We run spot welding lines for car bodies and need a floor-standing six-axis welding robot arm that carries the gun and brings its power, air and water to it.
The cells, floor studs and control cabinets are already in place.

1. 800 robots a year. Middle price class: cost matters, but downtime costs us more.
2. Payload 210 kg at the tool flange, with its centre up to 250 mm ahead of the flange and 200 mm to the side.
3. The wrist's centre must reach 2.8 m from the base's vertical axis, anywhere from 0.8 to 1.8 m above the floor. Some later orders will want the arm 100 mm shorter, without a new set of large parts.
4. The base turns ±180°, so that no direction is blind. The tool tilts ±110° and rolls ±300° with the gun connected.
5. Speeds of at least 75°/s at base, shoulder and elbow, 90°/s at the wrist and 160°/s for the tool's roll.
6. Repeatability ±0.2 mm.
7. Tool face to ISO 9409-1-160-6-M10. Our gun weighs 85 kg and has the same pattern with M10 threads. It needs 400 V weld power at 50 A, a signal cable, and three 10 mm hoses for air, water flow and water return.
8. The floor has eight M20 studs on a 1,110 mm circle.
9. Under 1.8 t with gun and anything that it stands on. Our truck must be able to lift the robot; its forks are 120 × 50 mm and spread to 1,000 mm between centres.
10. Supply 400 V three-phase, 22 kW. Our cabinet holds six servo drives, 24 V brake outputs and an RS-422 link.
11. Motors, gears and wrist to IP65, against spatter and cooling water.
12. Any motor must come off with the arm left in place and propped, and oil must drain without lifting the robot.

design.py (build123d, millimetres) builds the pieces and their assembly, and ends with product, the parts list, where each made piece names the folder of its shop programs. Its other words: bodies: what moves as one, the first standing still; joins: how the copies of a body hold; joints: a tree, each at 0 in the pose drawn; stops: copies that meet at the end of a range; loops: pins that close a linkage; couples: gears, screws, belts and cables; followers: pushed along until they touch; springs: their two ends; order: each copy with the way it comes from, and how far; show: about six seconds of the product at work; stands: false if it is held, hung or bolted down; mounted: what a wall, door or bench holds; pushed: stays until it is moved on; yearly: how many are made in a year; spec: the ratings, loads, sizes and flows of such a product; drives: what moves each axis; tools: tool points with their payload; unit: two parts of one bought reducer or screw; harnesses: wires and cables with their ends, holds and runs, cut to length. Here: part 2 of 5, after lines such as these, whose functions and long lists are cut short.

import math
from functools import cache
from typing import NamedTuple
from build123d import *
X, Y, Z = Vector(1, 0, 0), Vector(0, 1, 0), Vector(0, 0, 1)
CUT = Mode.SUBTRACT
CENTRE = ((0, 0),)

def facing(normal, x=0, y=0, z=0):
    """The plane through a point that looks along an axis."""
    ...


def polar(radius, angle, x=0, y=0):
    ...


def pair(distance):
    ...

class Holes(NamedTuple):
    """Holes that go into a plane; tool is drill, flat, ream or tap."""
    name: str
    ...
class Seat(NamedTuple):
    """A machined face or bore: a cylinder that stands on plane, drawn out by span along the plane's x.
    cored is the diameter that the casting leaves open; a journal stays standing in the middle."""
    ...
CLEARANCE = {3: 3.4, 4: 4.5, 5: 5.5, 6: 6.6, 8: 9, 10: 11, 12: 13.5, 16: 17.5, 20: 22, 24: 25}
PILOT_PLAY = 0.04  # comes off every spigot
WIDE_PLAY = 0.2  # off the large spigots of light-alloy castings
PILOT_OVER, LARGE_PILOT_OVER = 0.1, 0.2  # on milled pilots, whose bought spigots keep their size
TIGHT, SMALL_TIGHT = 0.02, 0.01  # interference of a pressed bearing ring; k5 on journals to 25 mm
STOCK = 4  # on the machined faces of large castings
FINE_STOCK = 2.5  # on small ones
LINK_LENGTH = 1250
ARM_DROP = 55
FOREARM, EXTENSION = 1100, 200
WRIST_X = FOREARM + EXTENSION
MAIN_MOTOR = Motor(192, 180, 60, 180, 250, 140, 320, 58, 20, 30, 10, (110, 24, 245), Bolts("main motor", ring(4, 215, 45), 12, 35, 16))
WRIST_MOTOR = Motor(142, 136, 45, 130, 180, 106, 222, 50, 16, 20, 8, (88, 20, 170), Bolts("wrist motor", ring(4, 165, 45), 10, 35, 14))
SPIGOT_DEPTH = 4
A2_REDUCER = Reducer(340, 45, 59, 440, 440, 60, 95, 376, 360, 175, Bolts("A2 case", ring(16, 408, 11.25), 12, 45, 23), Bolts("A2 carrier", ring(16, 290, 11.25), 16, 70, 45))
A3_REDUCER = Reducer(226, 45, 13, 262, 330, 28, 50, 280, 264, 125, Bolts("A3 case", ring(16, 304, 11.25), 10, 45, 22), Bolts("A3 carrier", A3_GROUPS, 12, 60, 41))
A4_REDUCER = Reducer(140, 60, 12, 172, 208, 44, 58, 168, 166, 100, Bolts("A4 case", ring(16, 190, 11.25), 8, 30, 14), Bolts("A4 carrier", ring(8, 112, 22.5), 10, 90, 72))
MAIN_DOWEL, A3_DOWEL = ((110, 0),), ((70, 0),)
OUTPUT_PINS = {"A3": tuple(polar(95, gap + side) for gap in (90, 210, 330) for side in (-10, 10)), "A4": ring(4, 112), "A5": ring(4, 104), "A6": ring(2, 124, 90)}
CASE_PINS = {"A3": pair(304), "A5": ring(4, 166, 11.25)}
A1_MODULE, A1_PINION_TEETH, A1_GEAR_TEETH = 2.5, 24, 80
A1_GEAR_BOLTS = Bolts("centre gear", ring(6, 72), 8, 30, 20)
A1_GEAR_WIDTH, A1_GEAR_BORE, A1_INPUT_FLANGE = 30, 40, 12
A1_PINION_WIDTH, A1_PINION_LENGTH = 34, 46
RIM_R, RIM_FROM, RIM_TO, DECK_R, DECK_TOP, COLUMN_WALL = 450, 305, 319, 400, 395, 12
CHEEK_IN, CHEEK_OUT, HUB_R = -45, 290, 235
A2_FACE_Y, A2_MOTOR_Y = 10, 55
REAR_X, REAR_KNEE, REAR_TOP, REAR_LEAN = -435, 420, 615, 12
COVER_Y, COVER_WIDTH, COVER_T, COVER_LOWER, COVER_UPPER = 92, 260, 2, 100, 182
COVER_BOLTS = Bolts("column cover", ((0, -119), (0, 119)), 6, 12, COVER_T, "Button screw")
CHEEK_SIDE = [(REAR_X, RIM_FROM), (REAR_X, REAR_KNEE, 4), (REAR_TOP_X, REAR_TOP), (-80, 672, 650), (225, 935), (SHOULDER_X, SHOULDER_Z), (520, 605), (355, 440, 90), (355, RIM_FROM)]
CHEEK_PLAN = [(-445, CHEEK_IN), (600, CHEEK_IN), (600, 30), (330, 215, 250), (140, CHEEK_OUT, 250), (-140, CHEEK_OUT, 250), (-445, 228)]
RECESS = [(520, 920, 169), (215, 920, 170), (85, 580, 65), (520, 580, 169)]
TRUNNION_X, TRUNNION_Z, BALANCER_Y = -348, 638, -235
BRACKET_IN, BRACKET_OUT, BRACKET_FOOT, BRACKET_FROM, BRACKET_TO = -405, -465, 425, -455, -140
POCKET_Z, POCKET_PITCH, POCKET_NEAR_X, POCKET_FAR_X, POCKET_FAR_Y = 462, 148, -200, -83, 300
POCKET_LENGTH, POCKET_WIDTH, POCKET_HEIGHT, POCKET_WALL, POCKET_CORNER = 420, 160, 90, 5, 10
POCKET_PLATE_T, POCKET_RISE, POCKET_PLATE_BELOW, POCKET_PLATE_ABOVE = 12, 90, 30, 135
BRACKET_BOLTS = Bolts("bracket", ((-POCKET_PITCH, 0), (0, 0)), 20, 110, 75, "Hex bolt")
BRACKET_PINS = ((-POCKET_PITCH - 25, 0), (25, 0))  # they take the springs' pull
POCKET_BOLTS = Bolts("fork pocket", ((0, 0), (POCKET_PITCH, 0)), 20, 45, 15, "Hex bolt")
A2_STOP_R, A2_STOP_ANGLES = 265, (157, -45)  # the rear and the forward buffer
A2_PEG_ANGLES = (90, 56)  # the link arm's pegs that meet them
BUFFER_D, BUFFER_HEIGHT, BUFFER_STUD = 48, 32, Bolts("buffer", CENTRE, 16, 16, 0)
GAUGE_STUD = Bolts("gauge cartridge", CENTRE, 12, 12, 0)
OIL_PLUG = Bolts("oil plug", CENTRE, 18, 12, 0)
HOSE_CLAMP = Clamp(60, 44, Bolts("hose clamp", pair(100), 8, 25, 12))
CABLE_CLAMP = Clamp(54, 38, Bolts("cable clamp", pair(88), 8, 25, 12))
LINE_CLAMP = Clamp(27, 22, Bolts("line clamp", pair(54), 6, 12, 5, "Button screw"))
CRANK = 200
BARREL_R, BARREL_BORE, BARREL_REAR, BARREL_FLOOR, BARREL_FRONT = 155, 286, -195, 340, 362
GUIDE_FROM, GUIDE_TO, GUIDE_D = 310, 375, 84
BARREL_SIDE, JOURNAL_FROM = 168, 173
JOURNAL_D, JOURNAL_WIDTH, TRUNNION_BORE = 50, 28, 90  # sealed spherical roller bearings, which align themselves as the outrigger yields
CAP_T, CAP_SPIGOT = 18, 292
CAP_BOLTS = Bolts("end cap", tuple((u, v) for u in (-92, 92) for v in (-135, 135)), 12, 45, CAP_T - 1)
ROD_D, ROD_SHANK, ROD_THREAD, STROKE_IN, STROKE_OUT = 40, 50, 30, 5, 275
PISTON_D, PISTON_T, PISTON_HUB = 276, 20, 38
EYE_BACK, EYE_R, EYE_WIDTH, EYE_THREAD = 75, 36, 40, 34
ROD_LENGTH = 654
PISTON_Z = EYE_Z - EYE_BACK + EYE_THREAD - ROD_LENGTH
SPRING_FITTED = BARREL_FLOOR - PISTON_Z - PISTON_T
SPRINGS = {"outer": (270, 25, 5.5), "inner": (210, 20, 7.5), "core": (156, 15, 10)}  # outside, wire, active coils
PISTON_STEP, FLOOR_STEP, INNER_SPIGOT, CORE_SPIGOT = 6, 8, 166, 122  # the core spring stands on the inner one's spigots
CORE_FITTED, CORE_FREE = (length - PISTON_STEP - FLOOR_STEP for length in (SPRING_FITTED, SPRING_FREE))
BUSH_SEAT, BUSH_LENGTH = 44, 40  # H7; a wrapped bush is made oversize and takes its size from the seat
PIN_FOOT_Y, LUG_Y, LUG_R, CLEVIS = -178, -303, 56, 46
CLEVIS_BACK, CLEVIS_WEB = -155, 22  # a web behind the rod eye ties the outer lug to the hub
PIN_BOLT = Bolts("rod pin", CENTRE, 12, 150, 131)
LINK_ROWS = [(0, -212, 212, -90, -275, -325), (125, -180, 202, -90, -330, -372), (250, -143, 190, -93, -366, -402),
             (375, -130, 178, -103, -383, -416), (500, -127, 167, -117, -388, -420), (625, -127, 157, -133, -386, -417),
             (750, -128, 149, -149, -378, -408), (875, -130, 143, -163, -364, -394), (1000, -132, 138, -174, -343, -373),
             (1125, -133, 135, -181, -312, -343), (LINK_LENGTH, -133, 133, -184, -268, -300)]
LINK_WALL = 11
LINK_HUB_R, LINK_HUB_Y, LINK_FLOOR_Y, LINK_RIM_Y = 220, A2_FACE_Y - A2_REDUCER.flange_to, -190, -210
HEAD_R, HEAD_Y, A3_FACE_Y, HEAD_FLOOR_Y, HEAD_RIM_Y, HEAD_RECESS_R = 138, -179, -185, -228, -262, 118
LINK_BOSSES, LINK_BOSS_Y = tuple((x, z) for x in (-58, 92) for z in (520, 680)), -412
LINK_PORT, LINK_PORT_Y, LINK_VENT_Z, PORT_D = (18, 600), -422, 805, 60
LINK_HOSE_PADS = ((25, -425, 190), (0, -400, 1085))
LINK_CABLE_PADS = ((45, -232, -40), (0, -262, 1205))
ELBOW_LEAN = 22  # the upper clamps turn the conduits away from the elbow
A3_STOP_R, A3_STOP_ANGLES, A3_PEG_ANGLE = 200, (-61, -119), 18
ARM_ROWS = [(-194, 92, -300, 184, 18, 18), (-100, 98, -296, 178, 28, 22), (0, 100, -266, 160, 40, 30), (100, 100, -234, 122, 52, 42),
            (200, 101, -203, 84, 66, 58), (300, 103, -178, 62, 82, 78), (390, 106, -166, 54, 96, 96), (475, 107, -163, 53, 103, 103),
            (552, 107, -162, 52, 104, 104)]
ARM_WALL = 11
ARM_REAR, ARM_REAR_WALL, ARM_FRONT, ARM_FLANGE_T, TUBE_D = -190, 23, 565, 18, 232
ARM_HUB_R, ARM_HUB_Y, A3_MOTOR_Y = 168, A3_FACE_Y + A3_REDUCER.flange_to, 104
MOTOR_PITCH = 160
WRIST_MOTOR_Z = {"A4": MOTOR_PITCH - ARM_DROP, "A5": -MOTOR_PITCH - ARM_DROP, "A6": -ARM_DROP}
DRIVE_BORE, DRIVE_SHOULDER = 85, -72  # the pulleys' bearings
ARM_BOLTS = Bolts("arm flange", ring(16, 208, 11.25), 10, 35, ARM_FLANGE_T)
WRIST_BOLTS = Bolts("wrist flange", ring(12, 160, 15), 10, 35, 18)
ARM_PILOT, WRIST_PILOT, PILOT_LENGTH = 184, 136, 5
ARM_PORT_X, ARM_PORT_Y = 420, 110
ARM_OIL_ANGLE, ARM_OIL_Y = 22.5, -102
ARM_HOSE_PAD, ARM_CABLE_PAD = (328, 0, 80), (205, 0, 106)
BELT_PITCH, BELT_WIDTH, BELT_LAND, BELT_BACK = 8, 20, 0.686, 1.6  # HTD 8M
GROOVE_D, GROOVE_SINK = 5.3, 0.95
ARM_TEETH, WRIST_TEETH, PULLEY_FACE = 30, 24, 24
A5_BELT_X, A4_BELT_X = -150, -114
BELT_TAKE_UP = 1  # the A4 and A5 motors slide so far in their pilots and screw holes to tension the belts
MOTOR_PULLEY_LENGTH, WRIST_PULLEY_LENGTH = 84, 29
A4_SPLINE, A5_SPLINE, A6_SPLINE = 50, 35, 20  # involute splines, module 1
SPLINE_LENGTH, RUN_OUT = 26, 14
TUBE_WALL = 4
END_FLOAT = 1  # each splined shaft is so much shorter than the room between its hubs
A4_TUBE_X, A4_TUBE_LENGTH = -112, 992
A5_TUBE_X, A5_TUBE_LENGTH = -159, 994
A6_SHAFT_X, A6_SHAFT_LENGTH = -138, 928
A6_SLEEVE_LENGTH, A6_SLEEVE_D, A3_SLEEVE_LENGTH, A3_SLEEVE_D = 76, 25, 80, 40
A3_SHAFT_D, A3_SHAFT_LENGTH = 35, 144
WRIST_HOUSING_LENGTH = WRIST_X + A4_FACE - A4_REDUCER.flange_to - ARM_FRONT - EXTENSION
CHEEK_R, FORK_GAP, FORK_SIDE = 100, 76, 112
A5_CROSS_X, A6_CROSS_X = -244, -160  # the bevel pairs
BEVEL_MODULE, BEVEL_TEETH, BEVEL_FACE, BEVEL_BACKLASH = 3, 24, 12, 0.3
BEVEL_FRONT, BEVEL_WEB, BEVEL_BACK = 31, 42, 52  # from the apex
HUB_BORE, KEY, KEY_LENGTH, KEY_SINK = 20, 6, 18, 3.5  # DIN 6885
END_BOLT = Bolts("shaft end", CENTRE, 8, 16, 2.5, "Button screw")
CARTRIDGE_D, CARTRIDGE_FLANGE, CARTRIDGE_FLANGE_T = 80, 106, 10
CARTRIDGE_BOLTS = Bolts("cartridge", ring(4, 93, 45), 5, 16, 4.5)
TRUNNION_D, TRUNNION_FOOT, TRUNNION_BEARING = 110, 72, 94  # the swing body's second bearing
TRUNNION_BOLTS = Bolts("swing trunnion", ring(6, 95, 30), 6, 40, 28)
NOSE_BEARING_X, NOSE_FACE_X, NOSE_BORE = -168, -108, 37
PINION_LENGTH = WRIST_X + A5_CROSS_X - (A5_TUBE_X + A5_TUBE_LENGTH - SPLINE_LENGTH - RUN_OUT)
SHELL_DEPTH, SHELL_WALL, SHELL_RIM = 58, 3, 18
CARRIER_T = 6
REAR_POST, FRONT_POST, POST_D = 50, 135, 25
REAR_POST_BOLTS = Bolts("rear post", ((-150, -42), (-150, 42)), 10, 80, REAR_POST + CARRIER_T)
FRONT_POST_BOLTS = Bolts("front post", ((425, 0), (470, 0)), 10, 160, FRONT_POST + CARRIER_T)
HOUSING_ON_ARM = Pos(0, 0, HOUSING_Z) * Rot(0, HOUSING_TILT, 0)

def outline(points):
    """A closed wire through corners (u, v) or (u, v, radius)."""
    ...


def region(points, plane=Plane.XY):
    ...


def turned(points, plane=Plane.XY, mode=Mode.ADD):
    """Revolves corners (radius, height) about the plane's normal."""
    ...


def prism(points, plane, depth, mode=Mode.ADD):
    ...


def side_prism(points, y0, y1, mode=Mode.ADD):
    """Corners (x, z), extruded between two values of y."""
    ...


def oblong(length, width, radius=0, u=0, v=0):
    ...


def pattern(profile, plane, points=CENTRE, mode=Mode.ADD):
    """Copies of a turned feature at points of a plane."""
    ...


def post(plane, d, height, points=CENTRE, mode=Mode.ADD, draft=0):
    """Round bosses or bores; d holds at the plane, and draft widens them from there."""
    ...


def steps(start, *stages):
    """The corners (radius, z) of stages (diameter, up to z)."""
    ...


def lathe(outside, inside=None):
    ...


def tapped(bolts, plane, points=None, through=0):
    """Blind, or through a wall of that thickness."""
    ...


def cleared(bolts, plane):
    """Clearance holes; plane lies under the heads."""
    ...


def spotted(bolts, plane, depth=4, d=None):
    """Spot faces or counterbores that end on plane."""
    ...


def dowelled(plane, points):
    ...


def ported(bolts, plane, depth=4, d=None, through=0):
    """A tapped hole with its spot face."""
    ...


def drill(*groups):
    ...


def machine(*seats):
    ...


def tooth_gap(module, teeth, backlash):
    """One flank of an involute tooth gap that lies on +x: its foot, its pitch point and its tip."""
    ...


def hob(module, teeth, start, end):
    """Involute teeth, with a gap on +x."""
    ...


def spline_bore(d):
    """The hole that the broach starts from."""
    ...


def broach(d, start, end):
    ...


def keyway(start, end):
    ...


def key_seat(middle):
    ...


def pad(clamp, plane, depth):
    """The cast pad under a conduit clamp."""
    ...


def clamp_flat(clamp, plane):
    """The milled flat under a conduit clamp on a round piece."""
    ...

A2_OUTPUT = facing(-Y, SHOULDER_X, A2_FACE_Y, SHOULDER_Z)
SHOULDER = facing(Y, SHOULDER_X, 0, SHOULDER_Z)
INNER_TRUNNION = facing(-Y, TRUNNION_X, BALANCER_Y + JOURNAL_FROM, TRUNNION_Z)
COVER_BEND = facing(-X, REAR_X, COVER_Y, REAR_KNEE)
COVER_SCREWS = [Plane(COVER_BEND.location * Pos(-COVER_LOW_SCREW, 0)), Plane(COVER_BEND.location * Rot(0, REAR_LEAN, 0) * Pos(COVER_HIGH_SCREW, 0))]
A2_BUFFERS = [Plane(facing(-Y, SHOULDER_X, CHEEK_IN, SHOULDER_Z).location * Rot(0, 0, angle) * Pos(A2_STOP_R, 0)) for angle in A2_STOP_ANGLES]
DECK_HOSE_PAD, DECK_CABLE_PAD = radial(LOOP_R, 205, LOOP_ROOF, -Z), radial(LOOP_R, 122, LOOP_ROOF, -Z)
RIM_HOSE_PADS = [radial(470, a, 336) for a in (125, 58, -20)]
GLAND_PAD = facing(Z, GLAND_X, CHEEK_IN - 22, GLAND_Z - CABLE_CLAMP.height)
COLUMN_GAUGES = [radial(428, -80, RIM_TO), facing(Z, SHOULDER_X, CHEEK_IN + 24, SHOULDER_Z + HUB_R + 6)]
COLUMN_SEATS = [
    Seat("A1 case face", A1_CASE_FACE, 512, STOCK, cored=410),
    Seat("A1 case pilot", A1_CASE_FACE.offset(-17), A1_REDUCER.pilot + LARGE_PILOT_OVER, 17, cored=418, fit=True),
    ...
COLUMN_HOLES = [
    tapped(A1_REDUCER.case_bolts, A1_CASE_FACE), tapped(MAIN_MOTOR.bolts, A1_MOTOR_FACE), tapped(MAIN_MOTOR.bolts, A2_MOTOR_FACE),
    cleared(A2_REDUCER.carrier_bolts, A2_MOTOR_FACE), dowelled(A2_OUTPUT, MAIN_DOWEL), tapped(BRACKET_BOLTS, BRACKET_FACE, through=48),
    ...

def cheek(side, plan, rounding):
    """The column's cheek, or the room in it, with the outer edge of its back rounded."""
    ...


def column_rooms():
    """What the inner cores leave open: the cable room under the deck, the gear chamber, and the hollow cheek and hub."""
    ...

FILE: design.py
def column_casting():
    with BuildPart() as column:
        turned([(0, 260), (300, 260), (300, RIM_FROM), (RIM_R, RIM_FROM, 3), (RIM_R, RIM_TO, 5), (DECK_R + 3, RIM_TO, 6), (DECK_R, DECK_TOP, 8), (0, DECK_TOP)])
        add(cheek(CHEEK_SIDE, CHEEK_PLAN, 22))
        turned([(0, CHEEK_IN), (HUB_R, CHEEK_IN, 5), (HUB_R, 212, 50), (182, 276, 12), (0, 276)], SHOULDER)
        side_prism([(-385, 600), (-385, 672, 30), (215, 965, 60), (300, 960), (300, 900), (-80, 660)], CHEEK_IN, CHEEK_IN + 22)  # tie from trunnion to hub
        post(INNER_TRUNNION.offset(STOCK), 120, -44)
        post(A2_BUFFERS[0], 70, -30)
        prism([(-55, -75), (30, -30, 20), (30, 30, 20), (-55, 75)], A2_BUFFERS[1], -40)  # lug of the forward buffer
        post(COLUMN_GAUGES[1], 40, -19)
        # The outrigger passes under the counterbalance and sweeps down into the rim
        prism([(-40, RIM_FROM), (-250, RIM_FROM, 150), (BRACKET_OUT, 395, 8), (BRACKET_OUT, BRACKET_FOOT), (-340, BRACKET_FOOT, 30), (-280, DECK_TOP - 2, 120), (-40, DECK_TOP - 2)],
              Plane.YZ.offset(BRACKET_FROM), BRACKET_TO - BRACKET_FROM)
        with BuildSketch(facing(Z, z=RIM_FROM)):
            add(region([(BRACKET_FROM + 14, -70), (BRACKET_FROM + 14, -400, 20), (-180, -400), (-180, -70)]))
            Circle(DECK_R + 6, mode=CUT)
        extrude(amount=DECK_TOP - COLUMN_WALL - 4 - RIM_FROM, mode=CUT)
        prism([(BRACKET_IN - STOCK, 420), (BRACKET_IN - STOCK, 494), (-372, 494, 10), (-345, 420)], Plane.YZ.offset(-385), 225)
        side_prism([(BRACKET_TO, BRACKET_FOOT), (-20, 335, 220), (70, RIM_TO - 1), (70, RIM_FROM + 1), (-35, 314, 230), (BRACKET_TO, 392)], -448, -370)
        for u, _ in POCKET_BOLTS.points:
            side_prism(oblong(58, 228, 14, POCKET_FAR_X + u, 545), 270, POCKET_FAR_Y + STOCK)
        for plane in RIM_HOSE_PADS:
            pad(HOSE_CLAMP, plane, 26)
        pad(CABLE_CLAMP, GLAND_PAD, 22)
        add(column_rooms(), mode=CUT)
        side_prism(RECESS, A2_MOTOR_Y + STOCK, CHEEK_OUT + 20, CUT)
        turned([(0, -60), (26, -60), (26, STOCK), (166, STOCK), (166, 12), (174, 12), (174, 60), (0, 60)], A2_OUTPUT, CUT)
        post(INNER_TRUNNION.offset(STOCK), 70, -50, mode=CUT)
        pad(HOSE_CLAMP, DECK_HOSE_PAD, 20)
        pad(CABLE_CLAMP, DECK_CABLE_PAD, 20)
    return column.part


def make_rotating_column():
    with BuildPart() as column:
        add(column_casting())
        machine(*COLUMN_SEATS)
        drill(*COLUMN_HOLES)
    return column.part


def make_column_cover():
    """Origin inside the bend, x up the lower leg, z outward."""
    top, lift = polar(COVER_UPPER, -REAR_LEAN), polar(COVER_T, 90 - REAR_LEAN)
    with BuildPart() as cover:
        side_prism([(-COVER_LOWER, 0), (0, 0, COVER_T), top, (top[0] + lift[0], top[1] + lift[1]),
                    (COVER_T * math.tan(math.radians(REAR_LEAN / 2)), COVER_T, 2 * COVER_T), (-COVER_LOWER, COVER_T)], -COVER_WIDTH / 2, COVER_WIDTH / 2)
        drill(*[cleared(COVER_BOLTS, Plane(COVER_BEND.location.inverse() * plane.location).offset(COVER_T)) for plane in COVER_SCREWS])
    return cover.part


BRACKET_T = BRACKET_IN - BRACKET_OUT
BEARING_DEPTH = BRACKET_IN - (BALANCER_Y - JOURNAL_FROM - JOURNAL_WIDTH)
DUST_CAP_BORE = 70
BRACKET_SEATS = [Seat("inner face", facing(-Z, 30, -100), 440, FINE_STOCK),
                 Seat("bearing", facing(-Z, z=BEARING_DEPTH), TRUNNION_BORE - TIGHT, BEARING_DEPTH, cored=DUST_CAP_BORE - 2, fit=True),
                 Seat("outer face", facing(Z, 30, -100, BRACKET_T), 440, FINE_STOCK)]
BRACKET_BOLT_AT = (POCKET_NEAR_X - TRUNNION_X, POCKET_Z - TRUNNION_Z)
BRACKET_HOLES = [cleared(BRACKET_BOLTS._replace(grip=BRACKET_T), facing(Z, *BRACKET_BOLT_AT, BRACKET_T)), dowelled(facing(-Z, *BRACKET_BOLT_AT), BRACKET_PINS)]


def bracket_casting():
    """Origin on the trunnion axis, z outward from the face that bears on the column."""
    foot = BRACKET_FOOT - TRUNNION_Z + 0.5
    with BuildPart() as bracket:
        side = region([(BRACKET_FROM - TRUNNION_X, foot, 6), (BRACKET_TO - TRUNNION_X, foot, 6), (BRACKET_TO - TRUNNION_X - 12, foot + 55, 30), (14, 86, 30), (-52, 86, 20)], Plane.XY.offset(-FINE_STOCK))
        extrude(side, BRACKET_T + 2 * FINE_STOCK, taper=1.5)
        post(Plane.XY.offset(-FINE_STOCK), DUST_CAP_BORE, BRACKET_T + 2 * FINE_STOCK, mode=CUT)
        prism([(-66, -136, 12), (120, -136, 12), (70, -60, 12), (-54, -60, 12)], Plane.XY.offset(-FINE_STOCK), BRACKET_T - 14, CUT)
    return bracket.part


def make_balancer_bracket():
    with BuildPart() as bracket:
        add(bracket_casting())
        machine(*BRACKET_SEATS)
        drill(*BRACKET_HOLES)
    return bracket.part


def make_pocket_plate():
    with BuildPart() as plate:
        with BuildSketch():
            with Locations((0, (POCKET_PLATE_ABOVE - POCKET_PLATE_BELOW) / 2)):
                RectangleRounded(POCKET_LENGTH, POCKET_PLATE_ABOVE + POCKET_PLATE_BELOW, 8)
            with GridLocations(POCKET_PITCH, 0, 3, 1):
                Circle(CLEARANCE[20] / 2, mode=CUT)
        extrude(amount=POCKET_PLATE_T)
    return plate.part


def make_fork_pocket():
    with BuildPart() as tube:
        with BuildSketch(Plane.YZ):
            RectangleRounded(POCKET_HEIGHT, POCKET_WIDTH, POCKET_CORNER)
            RectangleRounded(POCKET_HEIGHT - 2 * POCKET_WALL, POCKET_WIDTH - 2 * POCKET_WALL, POCKET_CORNER - POCKET_WALL, mode=CUT)
        extrude(amount=POCKET_LENGTH / 2, both=True)
    return tube.part


A1_PINION = (steps(0, (A1_MODULE * (A1_PINION_TEETH + 2), A1_PINION_WIDTH), (46, A1_PINION_LENGTH)), steps(0, (spline_bore(MAIN_MOTOR.spline), A1_PINION_LENGTH)))
A1_GEAR = (steps(0, (A1_MODULE * (A1_GEAR_TEETH + 2), A1_GEAR_WIDTH)), steps(0, (A1_GEAR_BORE, A1_GEAR_BOLTS.grip), (160, A1_GEAR_WIDTH)))
A1_GEAR_HOLES = [cleared(A1_GEAR_BOLTS, Plane.XY.offset(A1_GEAR_BOLTS.grip))]


def make_a1_pinion():
    with BuildPart() as pinion:
        lathe(*A1_PINION)
        hob(A1_MODULE, A1_PINION_TEETH, 0, A1_PINION_WIDTH)
        broach(MAIN_MOTOR.spline, 0, A1_PINION_LENGTH)
    return pinion.part


def make_a1_gear():
    with BuildPart() as gear:
        lathe(*A1_GEAR)
        hob(A1_MODULE, A1_GEAR_TEETH, 0, A1_GEAR_WIDTH)
        drill(*A1_GEAR_HOLES)
    return gear.part


GAUGE = (steps(-GAUGE_STUD.length, (GAUGE_STUD.size, -3), (9, 0), (24, 8), (20, 20)), None)


def make_gauge_cartridge():
    with BuildPart() as gauge:
        lathe(*GAUGE)
    return gauge.part


# ---- Counterbalance
BARREL_BACK = facing(-Z, z=BARREL_REAR)
BARREL_SEATS = [Seat("cap face", BARREL_BACK, 372, STOCK, cored=BARREL_BORE - 4),
                Seat("cap pilot", BARREL_BACK.offset(-6), CAP_SPIGOT, 6, cored=BARREL_BORE - 2, fit=True),
                Seat("guide face", facing(Z, z=GUIDE_TO), GUIDE_D + 6, STOCK, cored=30),
                Seat("guide bush", facing(Z, z=GUIDE_TO - BUSH_LENGTH), BUSH_SEAT, BUSH_LENGTH, cored=34, fit=True),
                Seat("rod way", facing(Z, z=GUIDE_FROM - 1), ROD_D + 1, GUIDE_TO - BUSH_LENGTH - GUIDE_FROM + 1, cored=34),
                *[seat for way in (Y, -Y) for seat in (
                    Seat("trunnion end", facing(way).offset(JOURNAL_FROM + JOURNAL_WIDTH), 66, STOCK),
                    Seat("trunnion", facing(way).offset(JOURNAL_FROM), 62, JOURNAL_WIDTH, journal=JOURNAL_D + TIGHT))]]
BARREL_HOLES = [tapped(CAP_BOLTS, BARREL_BACK)]


def barrel_casting():
    rear, step = BARREL_REAR - STOCK, BARREL_FLOOR - FLOOR_STEP
    with BuildPart() as barrel:
        turned([(0, rear), (BARREL_R + 7, rear), (BARREL_R + 7, rear + 26, 4), (BARREL_R, rear + 34, 4), (BARREL_R, 312, 4), (BARREL_R + 8, 320, 4), (BARREL_R + 8, BARREL_FRONT - 6, 10),
                (GUIDE_D / 2, BARREL_FRONT + 2, 4), (GUIDE_D / 2, GUIDE_TO + STOCK), (0, GUIDE_TO + STOCK)])
        for u, v in CAP_BOLTS.points:  # four ribs carry the cap's screws
            prism(oblong(34, 56, 16, u, v - math.copysign(11, v)), Plane.XY.offset(rear), BARREL_FRONT - 12 - rear)
        for start, end in ((rear, rear + 22), (322, BARREL_FRONT - 12)):
            prism(oblong(184, 300), Plane.XY.offset(start), end - start)
        with BuildSketch(Plane.XZ):  # a frame of ribs on each side leads the pull into the trunnion
            add(region([(-86, 330), (-52, 0, 200), (-86, rear + 10), (86, rear + 10), (52, 0, 200), (86, 330)]))
            add(region([(-58, 300, 14), (-34, 85, 26), (34, 85, 26), (58, 300, 14)]), mode=CUT)
            add(region([(-62, rear + 28, 10), (62, rear + 28, 10), (40, -68, 28), (-40, -68, 28)]), mode=CUT)
        extrude(amount=BARREL_R + 4, both=True)
        for way in (Y, -Y):
            turned([(0, 130), (50, 130), (48, BARREL_SIDE, 4), (29, BARREL_SIDE, 3), (29, JOURNAL_FROM + JOURNAL_WIDTH + STOCK), (0, JOURNAL_FROM + JOURNAL_WIDTH + STOCK)], facing(way))
        turned([(0, rear), (BARREL_BORE / 2, rear), (BARREL_BORE / 2, BARREL_FLOOR, 6), (INNER_SPIGOT / 2, BARREL_FLOOR), (INNER_SPIGOT / 2 - 3, step),
                (CORE_SPIGOT / 2, step), (CORE_SPIGOT / 2 - 3, step - PISTON_STEP), (40, step - PISTON_STEP, 4), (38, GUIDE_FROM), (18, GUIDE_FROM), (18, GUIDE_TO + STOCK), (0, GUIDE_TO + STOCK)], mode=CUT)
    return barrel.part


def make_balancer_barrel():
    with BuildPart() as barrel:
        add(barrel_casting())
        machine(*BARREL_SEATS)
        drill(*BARREL_HOLES)
    return barrel.part


CAP_STOP = PISTON_Z - STROKE_IN - BARREL_REAR  # the spigot's face is the piston's stop
CAP_SWEEP = 364
CAP_TURNED = (steps(-CAP_STOP, (CAP_SPIGOT - WIDE_PLAY, 0), (CAP_SWEEP, 2 * CAP_T)), None)
CAP_HOLES = [spotted(CAP_BOLTS, Plane.XY.offset(CAP_BOLTS.grip), 3), cleared(CAP_BOLTS, Plane.XY.offset(CAP_BOLTS.grip))]


def cap_casting():
    """z points away from the barrel."""
    with BuildPart() as cap:
        turned([(0, 2), (118, 2, 4), (122, -CAP_STOP - FINE_STOCK), (CAP_SPIGOT / 2 + 2.5, -CAP_STOP - FINE_STOCK), (CAP_SPIGOT / 2 + 3, -FINE_STOCK), (BARREL_R + 7, -FINE_STOCK),
                (BARREL_R + 6, CAP_T, 5), (72, CAP_T, 6), (66, CAP_T + 8, 5), (0, CAP_T + 8)])
        pattern([(0, -FINE_STOCK), (17.5, -FINE_STOCK), (16.5, CAP_T + 1, 3), (0, CAP_T + 1)], Plane.XY, CAP_BOLTS.points)
    return cap.part


def make_balancer_cap():
    with BuildPart() as cap:
        lathe(*CAP_TURNED)
        add(cap_casting(), mode=Mode.INTERSECT)
        drill(*CAP_HOLES)
    return cap.part


ROD_STOP = round(GUIDE_FROM - STROKE_OUT - PISTON_Z, 1)
ROD = (steps(0, (ROD_THREAD, PISTON_HUB - 6), (26.5, PISTON_HUB), (ROD_SHANK, ROD_STOP), (ROD_D - PILOT_PLAY, ROD_LENGTH - EYE_THREAD), (26.5, ROD_LENGTH - EYE_THREAD + 6), (ROD_THREAD, ROD_LENGTH)), None)
PISTON = (steps(0, (PISTON_D, PISTON_T), (INNER_SPIGOT, PISTON_T + PISTON_STEP), (CORE_SPIGOT, PISTON_T + 2 * PISTON_STEP), (64, PISTON_HUB)), steps(0, (ROD_THREAD, PISTON_HUB)))
PIN_LENGTH = PIN_FOOT_Y - LUG_Y
ROD_PIN = (steps(0, (ROD_D - PILOT_PLAY, PIN_LENGTH + 0.5), (62, PIN_BOLT.grip + 8)), steps(0, (CLEARANCE[12], PIN_BOLT.grip), (34, PIN_BOLT.grip + 8)))
EYE_SHANK = 48
EYE_HOLES = [Holes("rod", facing(-X, -EYE_BACK), CENTRE, ROD_THREAD, EYE_THREAD + 8, "tap", EYE_THREAD + 3)]
EYE_SEAT = Seat("bush", facing(Z, z=-EYE_WIDTH / 2 - 1), BUSH_SEAT, EYE_WIDTH + 1, fit=True)


def make_balancer_rod():
    with BuildPart() as rod:
        lathe(*ROD)
    return rod.part


def make_piston():
    with BuildPart() as piston:
        lathe(*PISTON)
    return piston.part


def eye_outline():
    with BuildSketch() as side:
        Circle(EYE_R)
        Rectangle(EYE_BACK, EYE_SHANK, align=(Align.MAX, Align.CENTER))
        fillet(side.vertices().filter_by_position(Axis.X, -EYE_R, -1), 16)
    return side.sketch


def make_rod_eye():
    with BuildPart() as eye:
        extrude(eye_outline(), EYE_WIDTH / 2, both=True)
        machine(EYE_SEAT)
        drill(*EYE_HOLES)
    return eye.part


def make_rod_pin():
    with BuildPart() as pin:
        lathe(*ROD_PIN)
    return pin.part


def make_tube(outside, bore, length):
    with BuildPart() as tube:
        with BuildSketch():
            Circle(outside / 2)
            Circle(bore / 2, mode=CUT)
        extrude(amount=length)
    return tube.part


def make_outer_spring():
    outside, wire, _ = SPRINGS["outer"]
    return make_tube(outside, outside - 2 * wire, SPRING_FITTED)


def make_inner_spring():
    outside, wire, _ = SPRINGS["inner"]
    return make_tube(outside, outside - 2 * wire, SPRING_FITTED)


def make_core_spring():
    outside, wire, _ = SPRINGS["core"]
    return make_tube(outside, outside - 2 * wire, CORE_FITTED)


# ---- Link arm
LINK_HUB_FACE = facing(Y, y=LINK_HUB_Y)
A3_OUTPUT = facing(Y, 0, A3_FACE_Y, LINK_LENGTH)
A3_CARRIER_HEADS = facing(-Y, 0, A3_FACE_Y - A3_REDUCER.carrier_bolts.grip, LINK_LENGTH)
PIN_FOOT = facing(-Y, -CRANK, PIN_FOOT_Y)
A2_PEG_ENDS, A2_PEGS = facing(-Y, y=CHEEK_IN - 7), [polar(A2_STOP_R, angle) for angle in A2_PEG_ANGLES]
LINK_HOSE_FACES, LINK_CABLE_FACES = ([Plane(facing(-Y, *at).location * Rot(lean, 0, 0)) for at, lean in zip(pads, (0, ELBOW_LEAN))] for pads in (LINK_HOSE_PADS, LINK_CABLE_PADS))
A3_BUFFERS = [facing(Y, x, HEAD_Y + 5, z) for x, z in (polar(A3_STOP_R, a, 0, LINK_LENGTH) for a in A3_STOP_ANGLES)]
LINK_GAUGE = facing(Y, 0, HEAD_Y + 9, 1030)
A2_OIL_PORTS = ((140, -25), (-40, -140))
LINK_OIL = [facing(-Y, x, LINK_FLOOR_Y + 1, z) for x, z in A2_OIL_PORTS]
LINK_SEATS = [Seat("A2 case face", LINK_HUB_FACE, 2 * LINK_HUB_R + 6, STOCK, cored=356),
              Seat("A2 case pilot", LINK_HUB_FACE.offset(-17), A2_REDUCER.pilot + LARGE_PILOT_OVER, 17, cored=364, fit=True),
              Seat("A3 carrier pilot", A3_OUTPUT, A3_REDUCER.carrier + LARGE_PILOT_OVER, HEAD_Y - A3_FACE_Y, fit=True),
              Seat("lug face", PIN_FOOT.offset(PIN_LENGTH), 80, STOCK, cored=28),
              Seat("rod pin", PIN_FOOT, ROD_D, PIN_LENGTH, cored=30, fit=True)]
LINK_HOLES = [tapped(A2_REDUCER.case_bolts, LINK_HUB_FACE), spotted(A3_REDUCER.carrier_bolts, A3_CARRIER_HEADS), cleared(A3_REDUCER.carrier_bolts, A3_CARRIER_HEADS),
              dowelled(A3_OUTPUT, A3_DOWEL + OUTPUT_PINS["A3"]), tapped(PIN_BOLT, PIN_FOOT), Holes("extra load", facing(-Y, y=LINK_BOSS_Y), LINK_BOSSES, 12, 34, "tap", 30),
              *[tapped(HOSE_CLAMP.bolts, plane) for plane in LINK_HOSE_FACES], *[tapped(CABLE_CLAMP.bolts, plane) for plane in LINK_CABLE_FACES],
              *[tapped(BUFFER_STUD, plane) for plane in A3_BUFFERS], tapped(GAUGE_STUD, LINK_GAUGE),
              *[holes for plane in LINK_OIL for holes in ported(OIL_PLUG, plane, through=21)]]


def link_beam(wall):
    """Flat toward the column, crowned outward; with a wall, the room inside."""
    sections = []
    for z, rear, front, inner, crease, crown in LINK_ROWS:
        lean = (inner - crease) * math.tan(math.radians(2))
        rear, front = rear + wall, front - wall
        rise, half = crease - crown, (front - rear) / 2 - lean
        corners = [(rear, inner - wall, 18 - wall), (rear + lean, crease + wall, 22 - wall), ((rear + front) / 2, crown + wall - 0.6 * rise, 0.48 * half ** 2 / rise),
                   (front - lean, crease + wall, 22 - wall), (front, inner - wall, 18 - wall)]
        sections.append(outline(corners).moved(Pos(0, 0, z - (1 if wall else 0))))
    return Solid.make_loft(sections)


def link_outside():
    with BuildPart() as link:
        add(link_beam(0))
        turned([(0, LINK_HUB_Y + STOCK), (LINK_HUB_R, LINK_HUB_Y + STOCK), (LINK_HUB_R - 2, -150, 60), (200, LINK_RIM_Y, 6), (0, LINK_RIM_Y)], facing(Y))
        turned([(0, HEAD_Y), (HEAD_R + 1, HEAD_Y), (HEAD_R - 2, HEAD_RIM_Y, 7), (0, HEAD_RIM_Y)], facing(Y, z=LINK_LENGTH))
        turned([(0, -125), (LUG_R + 3, -125, 20), (LUG_R - 2, LUG_Y - STOCK, 6), (0, LUG_Y - STOCK)], facing(Y, -CRANK))
        post(facing(-Y, y=LINK_BOSS_Y), 34, -22, LINK_BOSSES, draft=8)
        post(facing(-Y, y=LINK_PORT_Y), PORT_D + 16, -14, [LINK_PORT], draft=8)
        pattern([(0, 0), (21, 0), (21, 28, 8), (35, 39), (35, 49), (0, 49)], A2_PEG_ENDS, A2_PEGS)  # they meet the A2 buffers
        for plane in A3_BUFFERS + [LINK_GAUGE]:
            post(plane, BUFFER_D + 4, -14)
        for plane in LINK_HOSE_FACES:
            pad(HOSE_CLAMP, plane, 56)
    return link.part


def link_core():
    """The room in the beam with its mouths at hub and head."""
    with BuildPart() as core:
        add(link_beam(LINK_WALL))
        post(LINK_HUB_FACE, 2 * LINK_HUB_R + 6, LINK_FLOOR_Y - LINK_HUB_Y, mode=CUT, draft=-10)
        post(A3_OUTPUT.offset(10), 2 * HEAD_R - 10, HEAD_FLOOR_Y - A3_FACE_Y - 10, mode=CUT)
        post(facing(Y, -CRANK), 2 * LUG_R - 12, LUG_Y - 10, mode=CUT)
        post(A2_PEG_ENDS, 130, 60, A2_PEGS, CUT)  # a thicker wall behind the pegs
        for plane in A3_BUFFERS + [LINK_GAUGE]:
            post(plane, 34, -30, mode=CUT)
        turned([(0, HEAD_FLOOR_Y), (HEAD_RECESS_R - 2, HEAD_FLOOR_Y), (HEAD_RECESS_R + 4, -380), (0, -380)], facing(Y, z=LINK_LENGTH))
        with BuildSketch(facing(-Y, y=LINK_FLOOR_Y)):
            Circle(186)
            with Locations((-CRANK, 0)):
                Circle(LUG_R + 6, mode=CUT)
        extrude(amount=LINK_FLOOR_Y - LINK_RIM_Y + 1)
        side_prism([(-CRANK - 20, -2), (-CRANK - 20, 135), (-182, 135), (CLEVIS_BACK + CLEVIS_WEB, 26, 50), (CLEVIS_BACK + CLEVIS_WEB, -2)], LINK_HUB_Y, LINK_BOSS_Y, CUT)
        side_prism([(LINK_HUB_R, -2), (LINK_HUB_R, 110), (196, 110), (180, 20, 40), (180, -2)], LINK_HUB_Y, LINK_BOSS_Y, CUT)  # the front wall thickens into the hub's rim
        post(facing(-Y, y=LINK_PORT_Y - 25), PORT_D, -70, [LINK_PORT])
        post(facing(Y, 0, -130, LINK_VENT_Z), 40, -60)
    return core.part


def link_pockets():
    """The reducer's pocket, and the clevis with the cored hole for the rod pin."""
    with BuildPart() as pockets:
        turned([(0, STOCK), (184, STOCK), (183, -83, 3), (0, -83)], LINK_HUB_FACE)
        side_prism([(-320, 130), (-196, 110), (CLEVIS_BACK, 20, 30), (CLEVIS_BACK, 0), (CLEVIS_BACK + CLEVIS_WEB, 0), (CLEVIS_BACK + CLEVIS_WEB, -120), (-320, -120)],
                   BALANCER_Y - CLEVIS / 2, BALANCER_Y + CLEVIS / 2)
        post(PIN_FOOT.offset(STOCK), ROD_D - 8, PIN_LENGTH + 20)
    return pockets.part


def link_casting():
    with BuildPart() as link:
        add(link_outside())
        add(link_core(), mode=CUT)
        add(link_pockets(), mode=CUT)
        pad(CABLE_CLAMP, LINK_CABLE_FACES[0], 46)
        pad(CABLE_CLAMP, LINK_CABLE_FACES[1], 50)
    return link.part


def make_link_arm():
    with BuildPart() as link:
        add(link_casting())
        machine(*LINK_SEATS)
        drill(*LINK_HOLES)
    return link.part


# ---- Arm
A3_CASE_FACE = facing(-Y, y=ARM_HUB_Y)
A3_POCKET_Y = A3_FACE_Y + A3_REDUCER.length + 2
A3_MOTOR_FACE = facing(Y, y=A3_MOTOR_Y)
WRIST_MOTOR_FACES = {axis: facing(-X, ARM_REAR, 0, z) for axis, z in WRIST_MOTOR_Z.items()}
ARM_LINE = facing(X, z=-ARM_DROP)
ARM_HOSE_FACE, ARM_CABLE_FACE, ARM_LINE_FACE = facing(Z, *ARM_HOSE_PAD), facing(Z, *ARM_CABLE_PAD), facing(Y, -144, A3_MOTOR_Y, 45)
CARRIER_Z = -SHELL_DEPTH - SHELL_WALL - CARRIER_T
POST_FEET = [(bolts, Plane(HOUSING_ON_ARM * Pos(0, 0, CARRIER_Z - length))) for bolts, length in ((REAR_POST_BOLTS, REAR_POST), (FRONT_POST_BOLTS, FRONT_POST))]
ARM_SEATS = [Seat("A3 case face", A3_CASE_FACE, 2 * ARM_HUB_R + 4, STOCK, cored=260),
             Seat("A3 case pilot", A3_CASE_FACE.offset(-17), A3_REDUCER.pilot + LARGE_PILOT_OVER, 17, cored=268, fit=True),
             Seat("A3 input seal", facing(-Y, y=A3_POCKET_Y + 8), 52, 8, cored=40, fit=True),
             Seat("A3 motor face", A3_MOTOR_FACE, 276, STOCK, cored=50),
             Seat("A3 motor pilot", A3_MOTOR_FACE.offset(-SPIGOT_DEPTH), MAIN_MOTOR.spigot + PILOT_OVER, SPIGOT_DEPTH, cored=50, fit=True),
             Seat("rear face", facing(-X, ARM_REAR, 0, -300), 196, STOCK, span=484),
             *[Seat("motor pilot", plane.offset(-SPIGOT_DEPTH), WRIST_MOTOR.spigot + (PILOT_OVER if axis == "A6" else BELT_TAKE_UP), SPIGOT_DEPTH, cored=74, fit=True)
               for axis, plane in WRIST_MOTOR_FACES.items()],
             Seat("A5 pulley bearing", WRIST_MOTOR_FACES["A6"].offset(-ARM_REAR_WALL - 1), DRIVE_BORE - TIGHT, ARM_REAR_WALL + 1 - SPIGOT_DEPTH, cored=76, fit=True),
             Seat("A4 pulley bearings", facing(-X, DRIVE_SHOULDER, 0, -ARM_DROP), DRIVE_BORE - TIGHT, 26, cored=76),
             Seat("front face", ARM_LINE.offset(ARM_FRONT), TUBE_D + 6, STOCK, cored=150),
             Seat("front pilot", ARM_LINE.offset(ARM_FRONT - PILOT_LENGTH - 1), ARM_PILOT, PILOT_LENGTH + 1, cored=156, fit=True)]
ARM_OIL = Plane(Rot(0, ARM_OIL_ANGLE, 0) * Pos(0, ARM_OIL_Y, ARM_HUB_R + 2))
ARM_FLANGE_HEADS = facing(-X, ARM_FRONT - ARM_FLANGE_T, 0, -ARM_DROP)
ARM_HOLES = [tapped(A3_REDUCER.case_bolts, A3_CASE_FACE), dowelled(A3_CASE_FACE, CASE_PINS["A3"]), tapped(MAIN_MOTOR.bolts, A3_MOTOR_FACE, through=26),
             *[tapped(WRIST_MOTOR.bolts, plane, through=ARM_REAR_WALL) for plane in WRIST_MOTOR_FACES.values()], cleared(ARM_BOLTS, ARM_LINE.offset(ARM_FRONT)),
             tapped(HOSE_CLAMP.bolts, ARM_HOSE_FACE), tapped(CABLE_CLAMP.bolts, ARM_CABLE_FACE, through=21), tapped(LINE_CLAMP.bolts, ARM_LINE_FACE),
             *[tapped(bolts, plane) for bolts, plane in POST_FEET], tapped(OIL_PLUG, ARM_OIL, through=35)]


def arm_body(wall):
    """A tall box behind the elbow that runs out into a tube; with a wall, the room inside."""
    sections = []
    for x, half, bottom, top, low, high in ARM_ROWS:
        half, bottom, top, draft = half - wall, bottom + wall, top - wall, half * math.tan(math.radians(1.5))
        corners = [(0, bottom), (half, bottom + draft, low - wall), (half, top - draft, high - wall), (0, top), (-half, top - draft, high - wall), (-half, bottom + draft, low - wall)]
        sections.append(outline(corners).moved(Plane.YZ.offset(x).location))
    return Solid.make_loft(sections)


def arm_outside():
    with BuildPart() as arm:
        add(arm_body(0))
        turned([(0, ARM_HUB_Y - STOCK), (ARM_HUB_R - 2, ARM_HUB_Y - STOCK), (ARM_HUB_R + 1, -20, 30), (120, 50), (0, 50)], facing(Y))
        post(ARM_LINE.offset(ARM_FRONT - ARM_FLANGE_T), TUBE_D, ARM_FLANGE_T + STOCK)
        extrude(region(oblong(196, 196, 20), A3_MOTOR_FACE.offset(-34)), 34 + STOCK, taper=2)
        post(facing(Y, ARM_PORT_X, ARM_PORT_Y, -ARM_DROP), PORT_D + 26, -20, draft=15)
        pattern([(0, 0), (20, 0), (21, -34, 10), (40, -80), (41, -130), (0, -130)], facing(-Y, y=HEAD_Y + 9), [polar(A3_STOP_R, A3_PEG_ANGLE)])  # meets the A3 buffers
        post(ARM_OIL, 28, -8, draft=20)
        pad(HOSE_CLAMP, ARM_HOSE_FACE, 34)
        pad(CABLE_CLAMP, ARM_CABLE_FACE, 44)
        pad(LINE_CLAMP, ARM_LINE_FACE, 16)
        for bolts, plane in POST_FEET:
            post(plane, POST_D + 9, -24, bolts.points)
        pattern([(0, 0), (9.5, 0), (9.5, 48), (0, 56)], ARM_FLANGE_HEADS, ARM_BOLTS.points, CUT)  # flutes for the flange screws
    return arm.part


def arm_core():
    with BuildPart() as core:
        add(arm_body(ARM_WALL))
        prism(oblong(800, 400), ARM_LINE.offset(ARM_REAR + ARM_REAR_WALL), 650, Mode.INTERSECT)
        post(A3_CASE_FACE, 296, A3_CASE_FACE.origin.Y - A3_POCKET_Y - 12, mode=CUT)  # the reducer's oil chamber
        prism(oblong(186, 186, 20), A3_MOTOR_FACE, -26, CUT)
        with BuildSketch(ARM_LINE.offset(DRIVE_SHOULDER - 26)) as bridge:  # carries the A4 pulley
            Circle(54)
            Rectangle(50, 220)
        extrude(bridge.sketch, 34, mode=CUT)
        for bolts, plane in POST_FEET:
            post(plane, POST_D + 3, -36, bolts.points, CUT)
        post(ARM_LINE.offset(470), 160, 130)
        post(ARM_LINE.offset(ARM_REAR - 30), 78, 170)
        post(ARM_LINE.offset(ARM_REAR - 30), 100, 60, pair(2 * MOTOR_PITCH))
        post(A3_MOTOR_FACE.offset(30), 56, -70)
        post(facing(Y, ARM_PORT_X, ARM_PORT_Y + 25, -ARM_DROP), PORT_D, -70)
        turned([(0, ARM_HUB_Y - 30), (136, ARM_HUB_Y - 30), (135, A3_POCKET_Y, 2), (21, A3_POCKET_Y), (21, -30), (0, -30)], facing(Y))
    return core.part


def arm_casting():
    with BuildPart() as arm:
        add(arm_outside())
        add(arm_core(), mode=CUT)
    return arm.part


def make_arm_housing():
    with BuildPart() as arm:
        add(arm_casting())
        machine(*ARM_SEATS)
        drill(*ARM_HOLES)
    return arm.part


EXTENSION_WEB = EXTENSION - WRIST_BOLTS.grip
EXTENSION_SHAPE = (steps(-PILOT_LENGTH, (ARM_PILOT - WIDE_PLAY, 0), (TUBE_D, 26)) + [(113, 34), (113, EXTENSION)] + steps(EXTENSION, (WRIST_PILOT - WIDE_PLAY, EXTENSION + PILOT_LENGTH)),
                   steps(-PILOT_LENGTH, (178, EXTENSION_WEB), (125, EXTENSION_WEB + 1), (124, EXTENSION + PILOT_LENGTH)))
EXTENSION_ROOM = [(85, 30), (102, 44, 8), (102, EXTENSION_WEB - 4, 6), (85, EXTENSION_WEB - 4)]  # as cast
EXTENSION_FLAT = Plane((0, -111.5, 115), Z, -Y)

EXTENSION_HOLES = [tapped(HOSE_CLAMP.bolts, EXTENSION_FLAT), tapped(ARM_BOLTS, facing(-Z)), cleared(WRIST_BOLTS, facing(Z, z=EXTENSION))]


def make_arm_extension():
    with BuildPart() as extension:
        lathe(*EXTENSION_SHAPE)
        turned(EXTENSION_ROOM, mode=CUT)
        machine(clamp_flat(HOSE_CLAMP, EXTENSION_FLAT))
        drill(*EXTENSION_HOLES)
    return extension.part


WRIST_HOUSING_SHAPE = ([(115, 0), (115, 70), (107, WRIST_HOUSING_LENGTH - 14), (107, WRIST_HOUSING_LENGTH)], steps(0, (WRIST_PILOT, 60), (A4_REDUCER.pilot, WRIST_HOUSING_LENGTH)))
WRIST_HOUSING_ROOM = [(60, 30), (103, 30, 8), (103, 72), (97, WRIST_HOUSING_LENGTH - 28, 8), (60, WRIST_HOUSING_LENGTH - 28)]  # as cast
WRIST_HOUSING_OIL, WRIST_HOUSING_GAUGE = facing(Y, 0, 113, 50), facing(Y, 0, 108, 125)
WRIST_HOUSING_HOLES = [tapped(WRIST_BOLTS, facing(-Z)), tapped(A4_REDUCER.case_bolts, facing(Z, z=WRIST_HOUSING_LENGTH)),
                       *ported(OIL_PLUG, WRIST_HOUSING_OIL), *ported(GAUGE_STUD, WRIST_HOUSING_GAUGE, 5, 26)]


def make_wrist_housing():
    with BuildPart() as housing:
        lathe(*WRIST_HOUSING_SHAPE)
        turned(WRIST_HOUSING_ROOM, mode=CUT)
        drill(*WRIST_HOUSING_HOLES)
    return housing.part


# ---- Shafts and pulleys in the arm
SPLINE_END = SPLINE_LENGTH + RUN_OUT


def splined(spline, body, room, bore=0):
    """A shaft or tube with a spline, and a neck for the hob to run out, at each end."""
    neck, length = spline - 4.8, room - END_FLOAT
    return (steps(0, (spline, SPLINE_LENGTH), (neck, SPLINE_END), (body, length - SPLINE_END), (neck, length - SPLINE_LENGTH), (spline, length)),
            steps(0, (bore, length)) if bore else None)


A3_SHAFT = splined(MAIN_MOTOR.spline, A3_SHAFT_D, A3_SHAFT_LENGTH)
A4_TUBE = splined(A4_SPLINE, A4_SPLINE, A4_TUBE_LENGTH, A4_SPLINE - 2 * TUBE_WALL)
A5_TUBE = splined(A5_SPLINE, A5_SPLINE, A5_TUBE_LENGTH, A5_SPLINE - 2 * TUBE_WALL)
A6_SHAFT = splined(A6_SPLINE, A6_SPLINE - PILOT_PLAY, A6_SHAFT_LENGTH)
A3_SLEEVE = (steps(0, (A3_SLEEVE_D, A3_SLEEVE_LENGTH)), steps(0, (spline_bore(MAIN_MOTOR.spline), A3_SLEEVE_LENGTH)))
A6_SLEEVE = (steps(0, (A6_SLEEVE_D, A6_SLEEVE_LENGTH)), steps(0, (spline_bore(A6_SPLINE), A6_SLEEVE_LENGTH)))


def splined_shaft(shape, spline):
    length = shape[0][-1][1]
    with BuildPart() as shaft:
        lathe(*shape)
        hob(1, spline - 2, 0, SPLINE_LENGTH)
        hob(1, spline - 2, length - SPLINE_LENGTH, length)
    return shaft.part


def splined_sleeve(shape, spline):
    with BuildPart() as sleeve:
        lathe(*shape)
        broach(spline, 0, shape[0][-1][1])
    return sleeve.part


def make_a3_shaft():
    return splined_shaft(A3_SHAFT, MAIN_MOTOR.spline)


def make_a4_tube():
    return splined_shaft(A4_TUBE, A4_SPLINE)


def make_a5_tube():
    return splined_shaft(A5_TUBE, A5_SPLINE)


def make_a6_shaft():
    return splined_shaft(A6_SHAFT, A6_SPLINE)


def make_a3_sleeve():
    return splined_sleeve(A3_SLEEVE, MAIN_MOTOR.spline)


def make_a6_sleeve():
    return splined_sleeve(A6_SLEEVE, A6_SPLINE)


def pulley_d(teeth):
    return round(teeth * BELT_PITCH / math.pi - 2 * BELT_LAND, 2)


def groove_r(teeth):
    return pulley_d(teeth) / 2 - GROOVE_SINK


def grooves(teeth, start, end):
    with BuildSketch(Plane.XY.offset(start)) as slots:
        with PolarLocations(groove_r(teeth) + GROOVE_D / 2, teeth):
            SlotCenterToCenter(GROOVE_D, GROOVE_D)
    extrude(slots.sketch, end - start, mode=CUT)


# Each pulley has one flange; its partner's is on the other side of the belt. The shaft pulleys' z is the arm's x.
ARM_PULLEY_D, ARM_PULLEY_FLANGE = pulley_d(ARM_TEETH), 82
MOTOR_TEETH = (12, 12 + PULLEY_FACE)
A4_TEETH = (A4_BELT_X - PULLEY_FACE / 2, A4_BELT_X + PULLEY_FACE / 2)
A5_TEETH = (A5_BELT_X - PULLEY_FACE / 2, A5_BELT_X + PULLEY_FACE / 2)
NOSE_BEARING = (A4_TEETH[0], A4_TEETH[0] + 7)
WRIST_PULLEY_TEETH = (4, WRIST_PULLEY_LENGTH - 2)
MOTOR_PULLEY = (steps(0, (32, MOTOR_TEETH[0]), (ARM_PULLEY_D, MOTOR_TEETH[1]), (ARM_PULLEY_FLANGE, MOTOR_TEETH[1] + 2), (32, MOTOR_PULLEY_LENGTH)),
                steps(0, (spline_bore(WRIST_MOTOR.spline), MOTOR_PULLEY_LENGTH)))
A4_PULLEY = (steps(A4_TEETH[0], (ARM_PULLEY_D, A4_TEETH[1]), (ARM_PULLEY_FLANGE, A4_TEETH[1] + 2), (67, DRIVE_SHOULDER - 26), (60 + TIGHT, DRIVE_SHOULDER)),
             steps(A4_TEETH[0], (52 - TIGHT, NOSE_BEARING[1]), (spline_bore(A4_SPLINE), DRIVE_SHOULDER)))
A5_PULLEY = (steps(ARM_REAR + SPIGOT_DEPTH + 1, (45 + TIGHT, ARM_REAR + ARM_REAR_WALL), (55, A5_TEETH[0] - 2), (ARM_PULLEY_FLANGE, A5_TEETH[0]), (ARM_PULLEY_D, A5_TEETH[1]), (43, NOSE_BEARING[0]),
                   (40 + TIGHT, NOSE_BEARING[1])),
             steps(ARM_REAR + SPIGOT_DEPTH + 1, (36, A5_TUBE_X), (spline_bore(A5_SPLINE), NOSE_BEARING[1])))
WRIST_PULLEY = (steps(0, (31, 2), (67, WRIST_PULLEY_TEETH[0]), (pulley_d(WRIST_TEETH), WRIST_PULLEY_TEETH[1]), (31, WRIST_PULLEY_LENGTH)), steps(0, (HUB_BORE, WRIST_PULLEY_LENGTH)))


def make_motor_pulley():
    with BuildPart() as pulley:
        lathe(*MOTOR_PULLEY)
        grooves(ARM_TEETH, *MOTOR_TEETH)
        broach(WRIST_MOTOR.spline, 0, MOTOR_PULLEY_LENGTH)
    return pulley.part


def make_a4_pulley():
    with BuildPart() as pulley:
        lathe(*A4_PULLEY)
        grooves(ARM_TEETH, *A4_TEETH)
        broach(A4_SPLINE, NOSE_BEARING[1], DRIVE_SHOULDER)
    return pulley.part


def make_a5_pulley():
    with BuildPart() as pulley:
        lathe(*A5_PULLEY)
        grooves(ARM_TEETH, *A5_TEETH)
        broach(A5_SPLINE, A5_TUBE_X, NOSE_BEARING[1])
    return pulley.part


def make_wrist_pulley():
    with BuildPart() as pulley:
        lathe(*WRIST_PULLEY)
        grooves(WRIST_TEETH, *WRIST_PULLEY_TEETH)
        keyway(0, WRIST_PULLEY_LENGTH)
    return pulley.part


# ---- Wrist gearing: z counts from the apex of the bevel pair
CONE = BEVEL_MODULE * BEVEL_TEETH / math.sqrt(2)
TOE = 1 - BEVEL_FACE / CONE


def on_cone(height, across=0, share=1):
    """A point on a mitre gear's tooth, above the pitch cone and beside the gap on +x, at a share of the cone distance."""
    return Vector(CONE + height, across * math.sqrt(2), CONE - height) * (share / math.sqrt(2))


def bevel_gap(share):
    """Three arcs across a tooth gap: flank, root, flank."""
    flank = [(p.X - CONE, p.Y) for p in tooth_gap(BEVEL_MODULE, BEVEL_TEETH * math.sqrt(2), BEVEL_BACKLASH / 2)]
    other = [(h, -w) for h, w in flank[::-1]]
    return [Edge.make_three_point_arc(*(on_cone(h, w, share) for h, w in arc)) for arc in (other, (other[-1], (-1.25 * BEVEL_MODULE, 0), flank[0]), flank)]


def bevel_teeth():
    sections = []
    for share in (TOE - 0.04, 1.04):
        arcs, lift = bevel_gap(share), Vector(share, 0, -share)
        sections.append(Wire(arcs + Wire.make_polygon([arcs[2] @ 1, arcs[2] @ 1 + lift, arcs[0] @ 0 + lift, arcs[0] @ 0], close=False).edges()))
    gap = Solid.make_loft(sections, ruled=True)
    add([gap.rotate(Axis.Z, 360 * k / BEVEL_TEETH) for k in range(BEVEL_TEETH)], mode=CUT)


HEEL_TIP, TOE_TIP = on_cone(BEVEL_MODULE), on_cone(BEVEL_MODULE, share=TOE)
BEVEL_RIM = [(TOE_TIP.X, TOE_TIP.Z), (HEEL_TIP.X, HEEL_TIP.Z), (HEEL_TIP.X + HEEL_TIP.Z - BEVEL_WEB, BEVEL_WEB)]
BEVEL_DISH = [(TOE_TIP.X - 0.6, TOE_TIP.Z), (TOE_TIP.X - 0.6 + TOE_TIP.Z - BEVEL_FRONT, BEVEL_FRONT)]
BEVEL_GEAR = (BEVEL_RIM + steps(BEVEL_WEB, (31, BEVEL_BACK)), BEVEL_DISH + steps(BEVEL_FRONT, (HUB_BORE, BEVEL_BACK)))
A5_PINION = (BEVEL_RIM + steps(BEVEL_WEB, (49, BEVEL_BACK), (40 + TIGHT, BEVEL_BACK + 18), (39.2, PINION_LENGTH)),
             BEVEL_DISH + steps(BEVEL_FRONT, (37 - TIGHT, BEVEL_FRONT + 9), (35.5, PINION_LENGTH - SPLINE_END), (32, PINION_LENGTH - SPLINE_END + 1), (spline_bore(A5_SPLINE), PINION_LENGTH)))
GEAR_END, PULLEY_END = BEVEL_FRONT + 0.5, FORK_SIDE + WRIST_PULLEY_LENGTH - 0.5
GEAR_KEY, PULLEY_KEY = (GEAR_END + BEVEL_BACK) / 2, (FORK_SIDE + PULLEY_END) / 2
CROSS_JOURNAL, CARTRIDGE_BORE = 25 + SMALL_TIGHT, 47 - TIGHT  # for 6005 bearings
CROSS_SHAFT = (steps(GEAR_END, (HUB_BORE - 0.02, BEVEL_BACK + 0.5), (CROSS_JOURNAL, BEVEL_BACK + 12), (30, FORK_SIDE - 12), (CROSS_JOURNAL, FORK_SIDE - 0.5), (HUB_BORE - 0.02, PULLEY_END)), None)
CROSS_SHAFT_HOLES = [tapped(END_BOLT, facing(-Z, z=GEAR_END)), tapped(END_BOLT, facing(Z, z=PULLEY_END))]
STUB_BEARING = A6_CROSS_X - A5_CROSS_X + BEVEL_FRONT
STUB_SHOULDER = WRIST_X + A6_CROSS_X - (A6_SHAFT_X + A6_SHAFT_LENGTH - SPLINE_END + A6_SLEEVE_LENGTH)
STUB_END = STUB_SHOULDER + A6_SLEEVE_LENGTH - SPLINE_END - 2
SPACER_LENGTH = NOSE_BEARING_X - A6_CROSS_X + BEVEL_FRONT
STUB_START = GEAR_END - SPACER_LENGTH - 9
STUB_HOLES = [tapped(END_BOLT, facing(-Z, z=STUB_START))]
A6_STUB = (steps(STUB_START, (HUB_BORE - 0.02, BEVEL_BACK), (25, STUB_BEARING), (A6_SPLINE + SMALL_TIGHT, STUB_SHOULDER), (A6_SPLINE - 4.8, STUB_SHOULDER + RUN_OUT), (A6_SPLINE, STUB_END)), None)
CARTRIDGE_SEAT = FORK_SIDE - CARTRIDGE_FLANGE_T
CARTRIDGE = (steps(BEVEL_BACK, (CARTRIDGE_D - 0.02, CARTRIDGE_SEAT), (CARTRIDGE_FLANGE, FORK_SIDE)), steps(BEVEL_BACK, (CARTRIDGE_BORE, BEVEL_BACK + 12), (42, FORK_SIDE - 12), (CARTRIDGE_BORE, FORK_SIDE)))
CARTRIDGE_HEADS = Plane.XY.offset(CARTRIDGE_SEAT + CARTRIDGE_BOLTS.grip)
CARTRIDGE_HOLES = [spotted(CARTRIDGE_BOLTS, CARTRIDGE_HEADS, CARTRIDGE_FLANGE_T - CARTRIDGE_BOLTS.grip), cleared(CARTRIDGE_BOLTS, CARTRIDGE_HEADS)]
SWING_TRUNNION = (steps(BEVEL_BACK, (CARTRIDGE_D - 0.02, TRUNNION_FOOT), (TRUNNION_D + 8, TRUNNION_BEARING), (TRUNNION_D + TIGHT, FORK_SIDE)), CARTRIDGE[1])
TRUNNION_HEADS = Plane.XY.offset(TRUNNION_FOOT + TRUNNION_BOLTS.grip)
TRUNNION_HOLES = [spotted(TRUNNION_BOLTS, TRUNNION_HEADS, FORK_SIDE - TRUNNION_HEADS.origin.Z), cleared(TRUNNION_BOLTS, TRUNNION_HEADS)]
GEAR_SPACER = (steps(0, (25, SPACER_LENGTH)), steps(0, (HUB_BORE, SPACER_LENGTH)))


def make_bevel_gear():
    with BuildPart() as gear:
        lathe(*BEVEL_GEAR)
        bevel_teeth()
        keyway(BEVEL_FRONT, BEVEL_BACK)
    return gear.part


def make_a5_pinion():
    """Its long hollow stem reaches back through the A4 reducer to the middle tube."""
    with BuildPart() as pinion:
        lathe(*A5_PINION)
        bevel_teeth()
        broach(A5_SPLINE, PINION_LENGTH - SPLINE_END, PINION_LENGTH)
    return pinion.part


def make_cross_shaft():
    with BuildPart() as shaft:
        lathe(*CROSS_SHAFT)
        machine(key_seat(GEAR_KEY), key_seat(PULLEY_KEY))
        drill(*CROSS_SHAFT_HOLES)
    return shaft.part
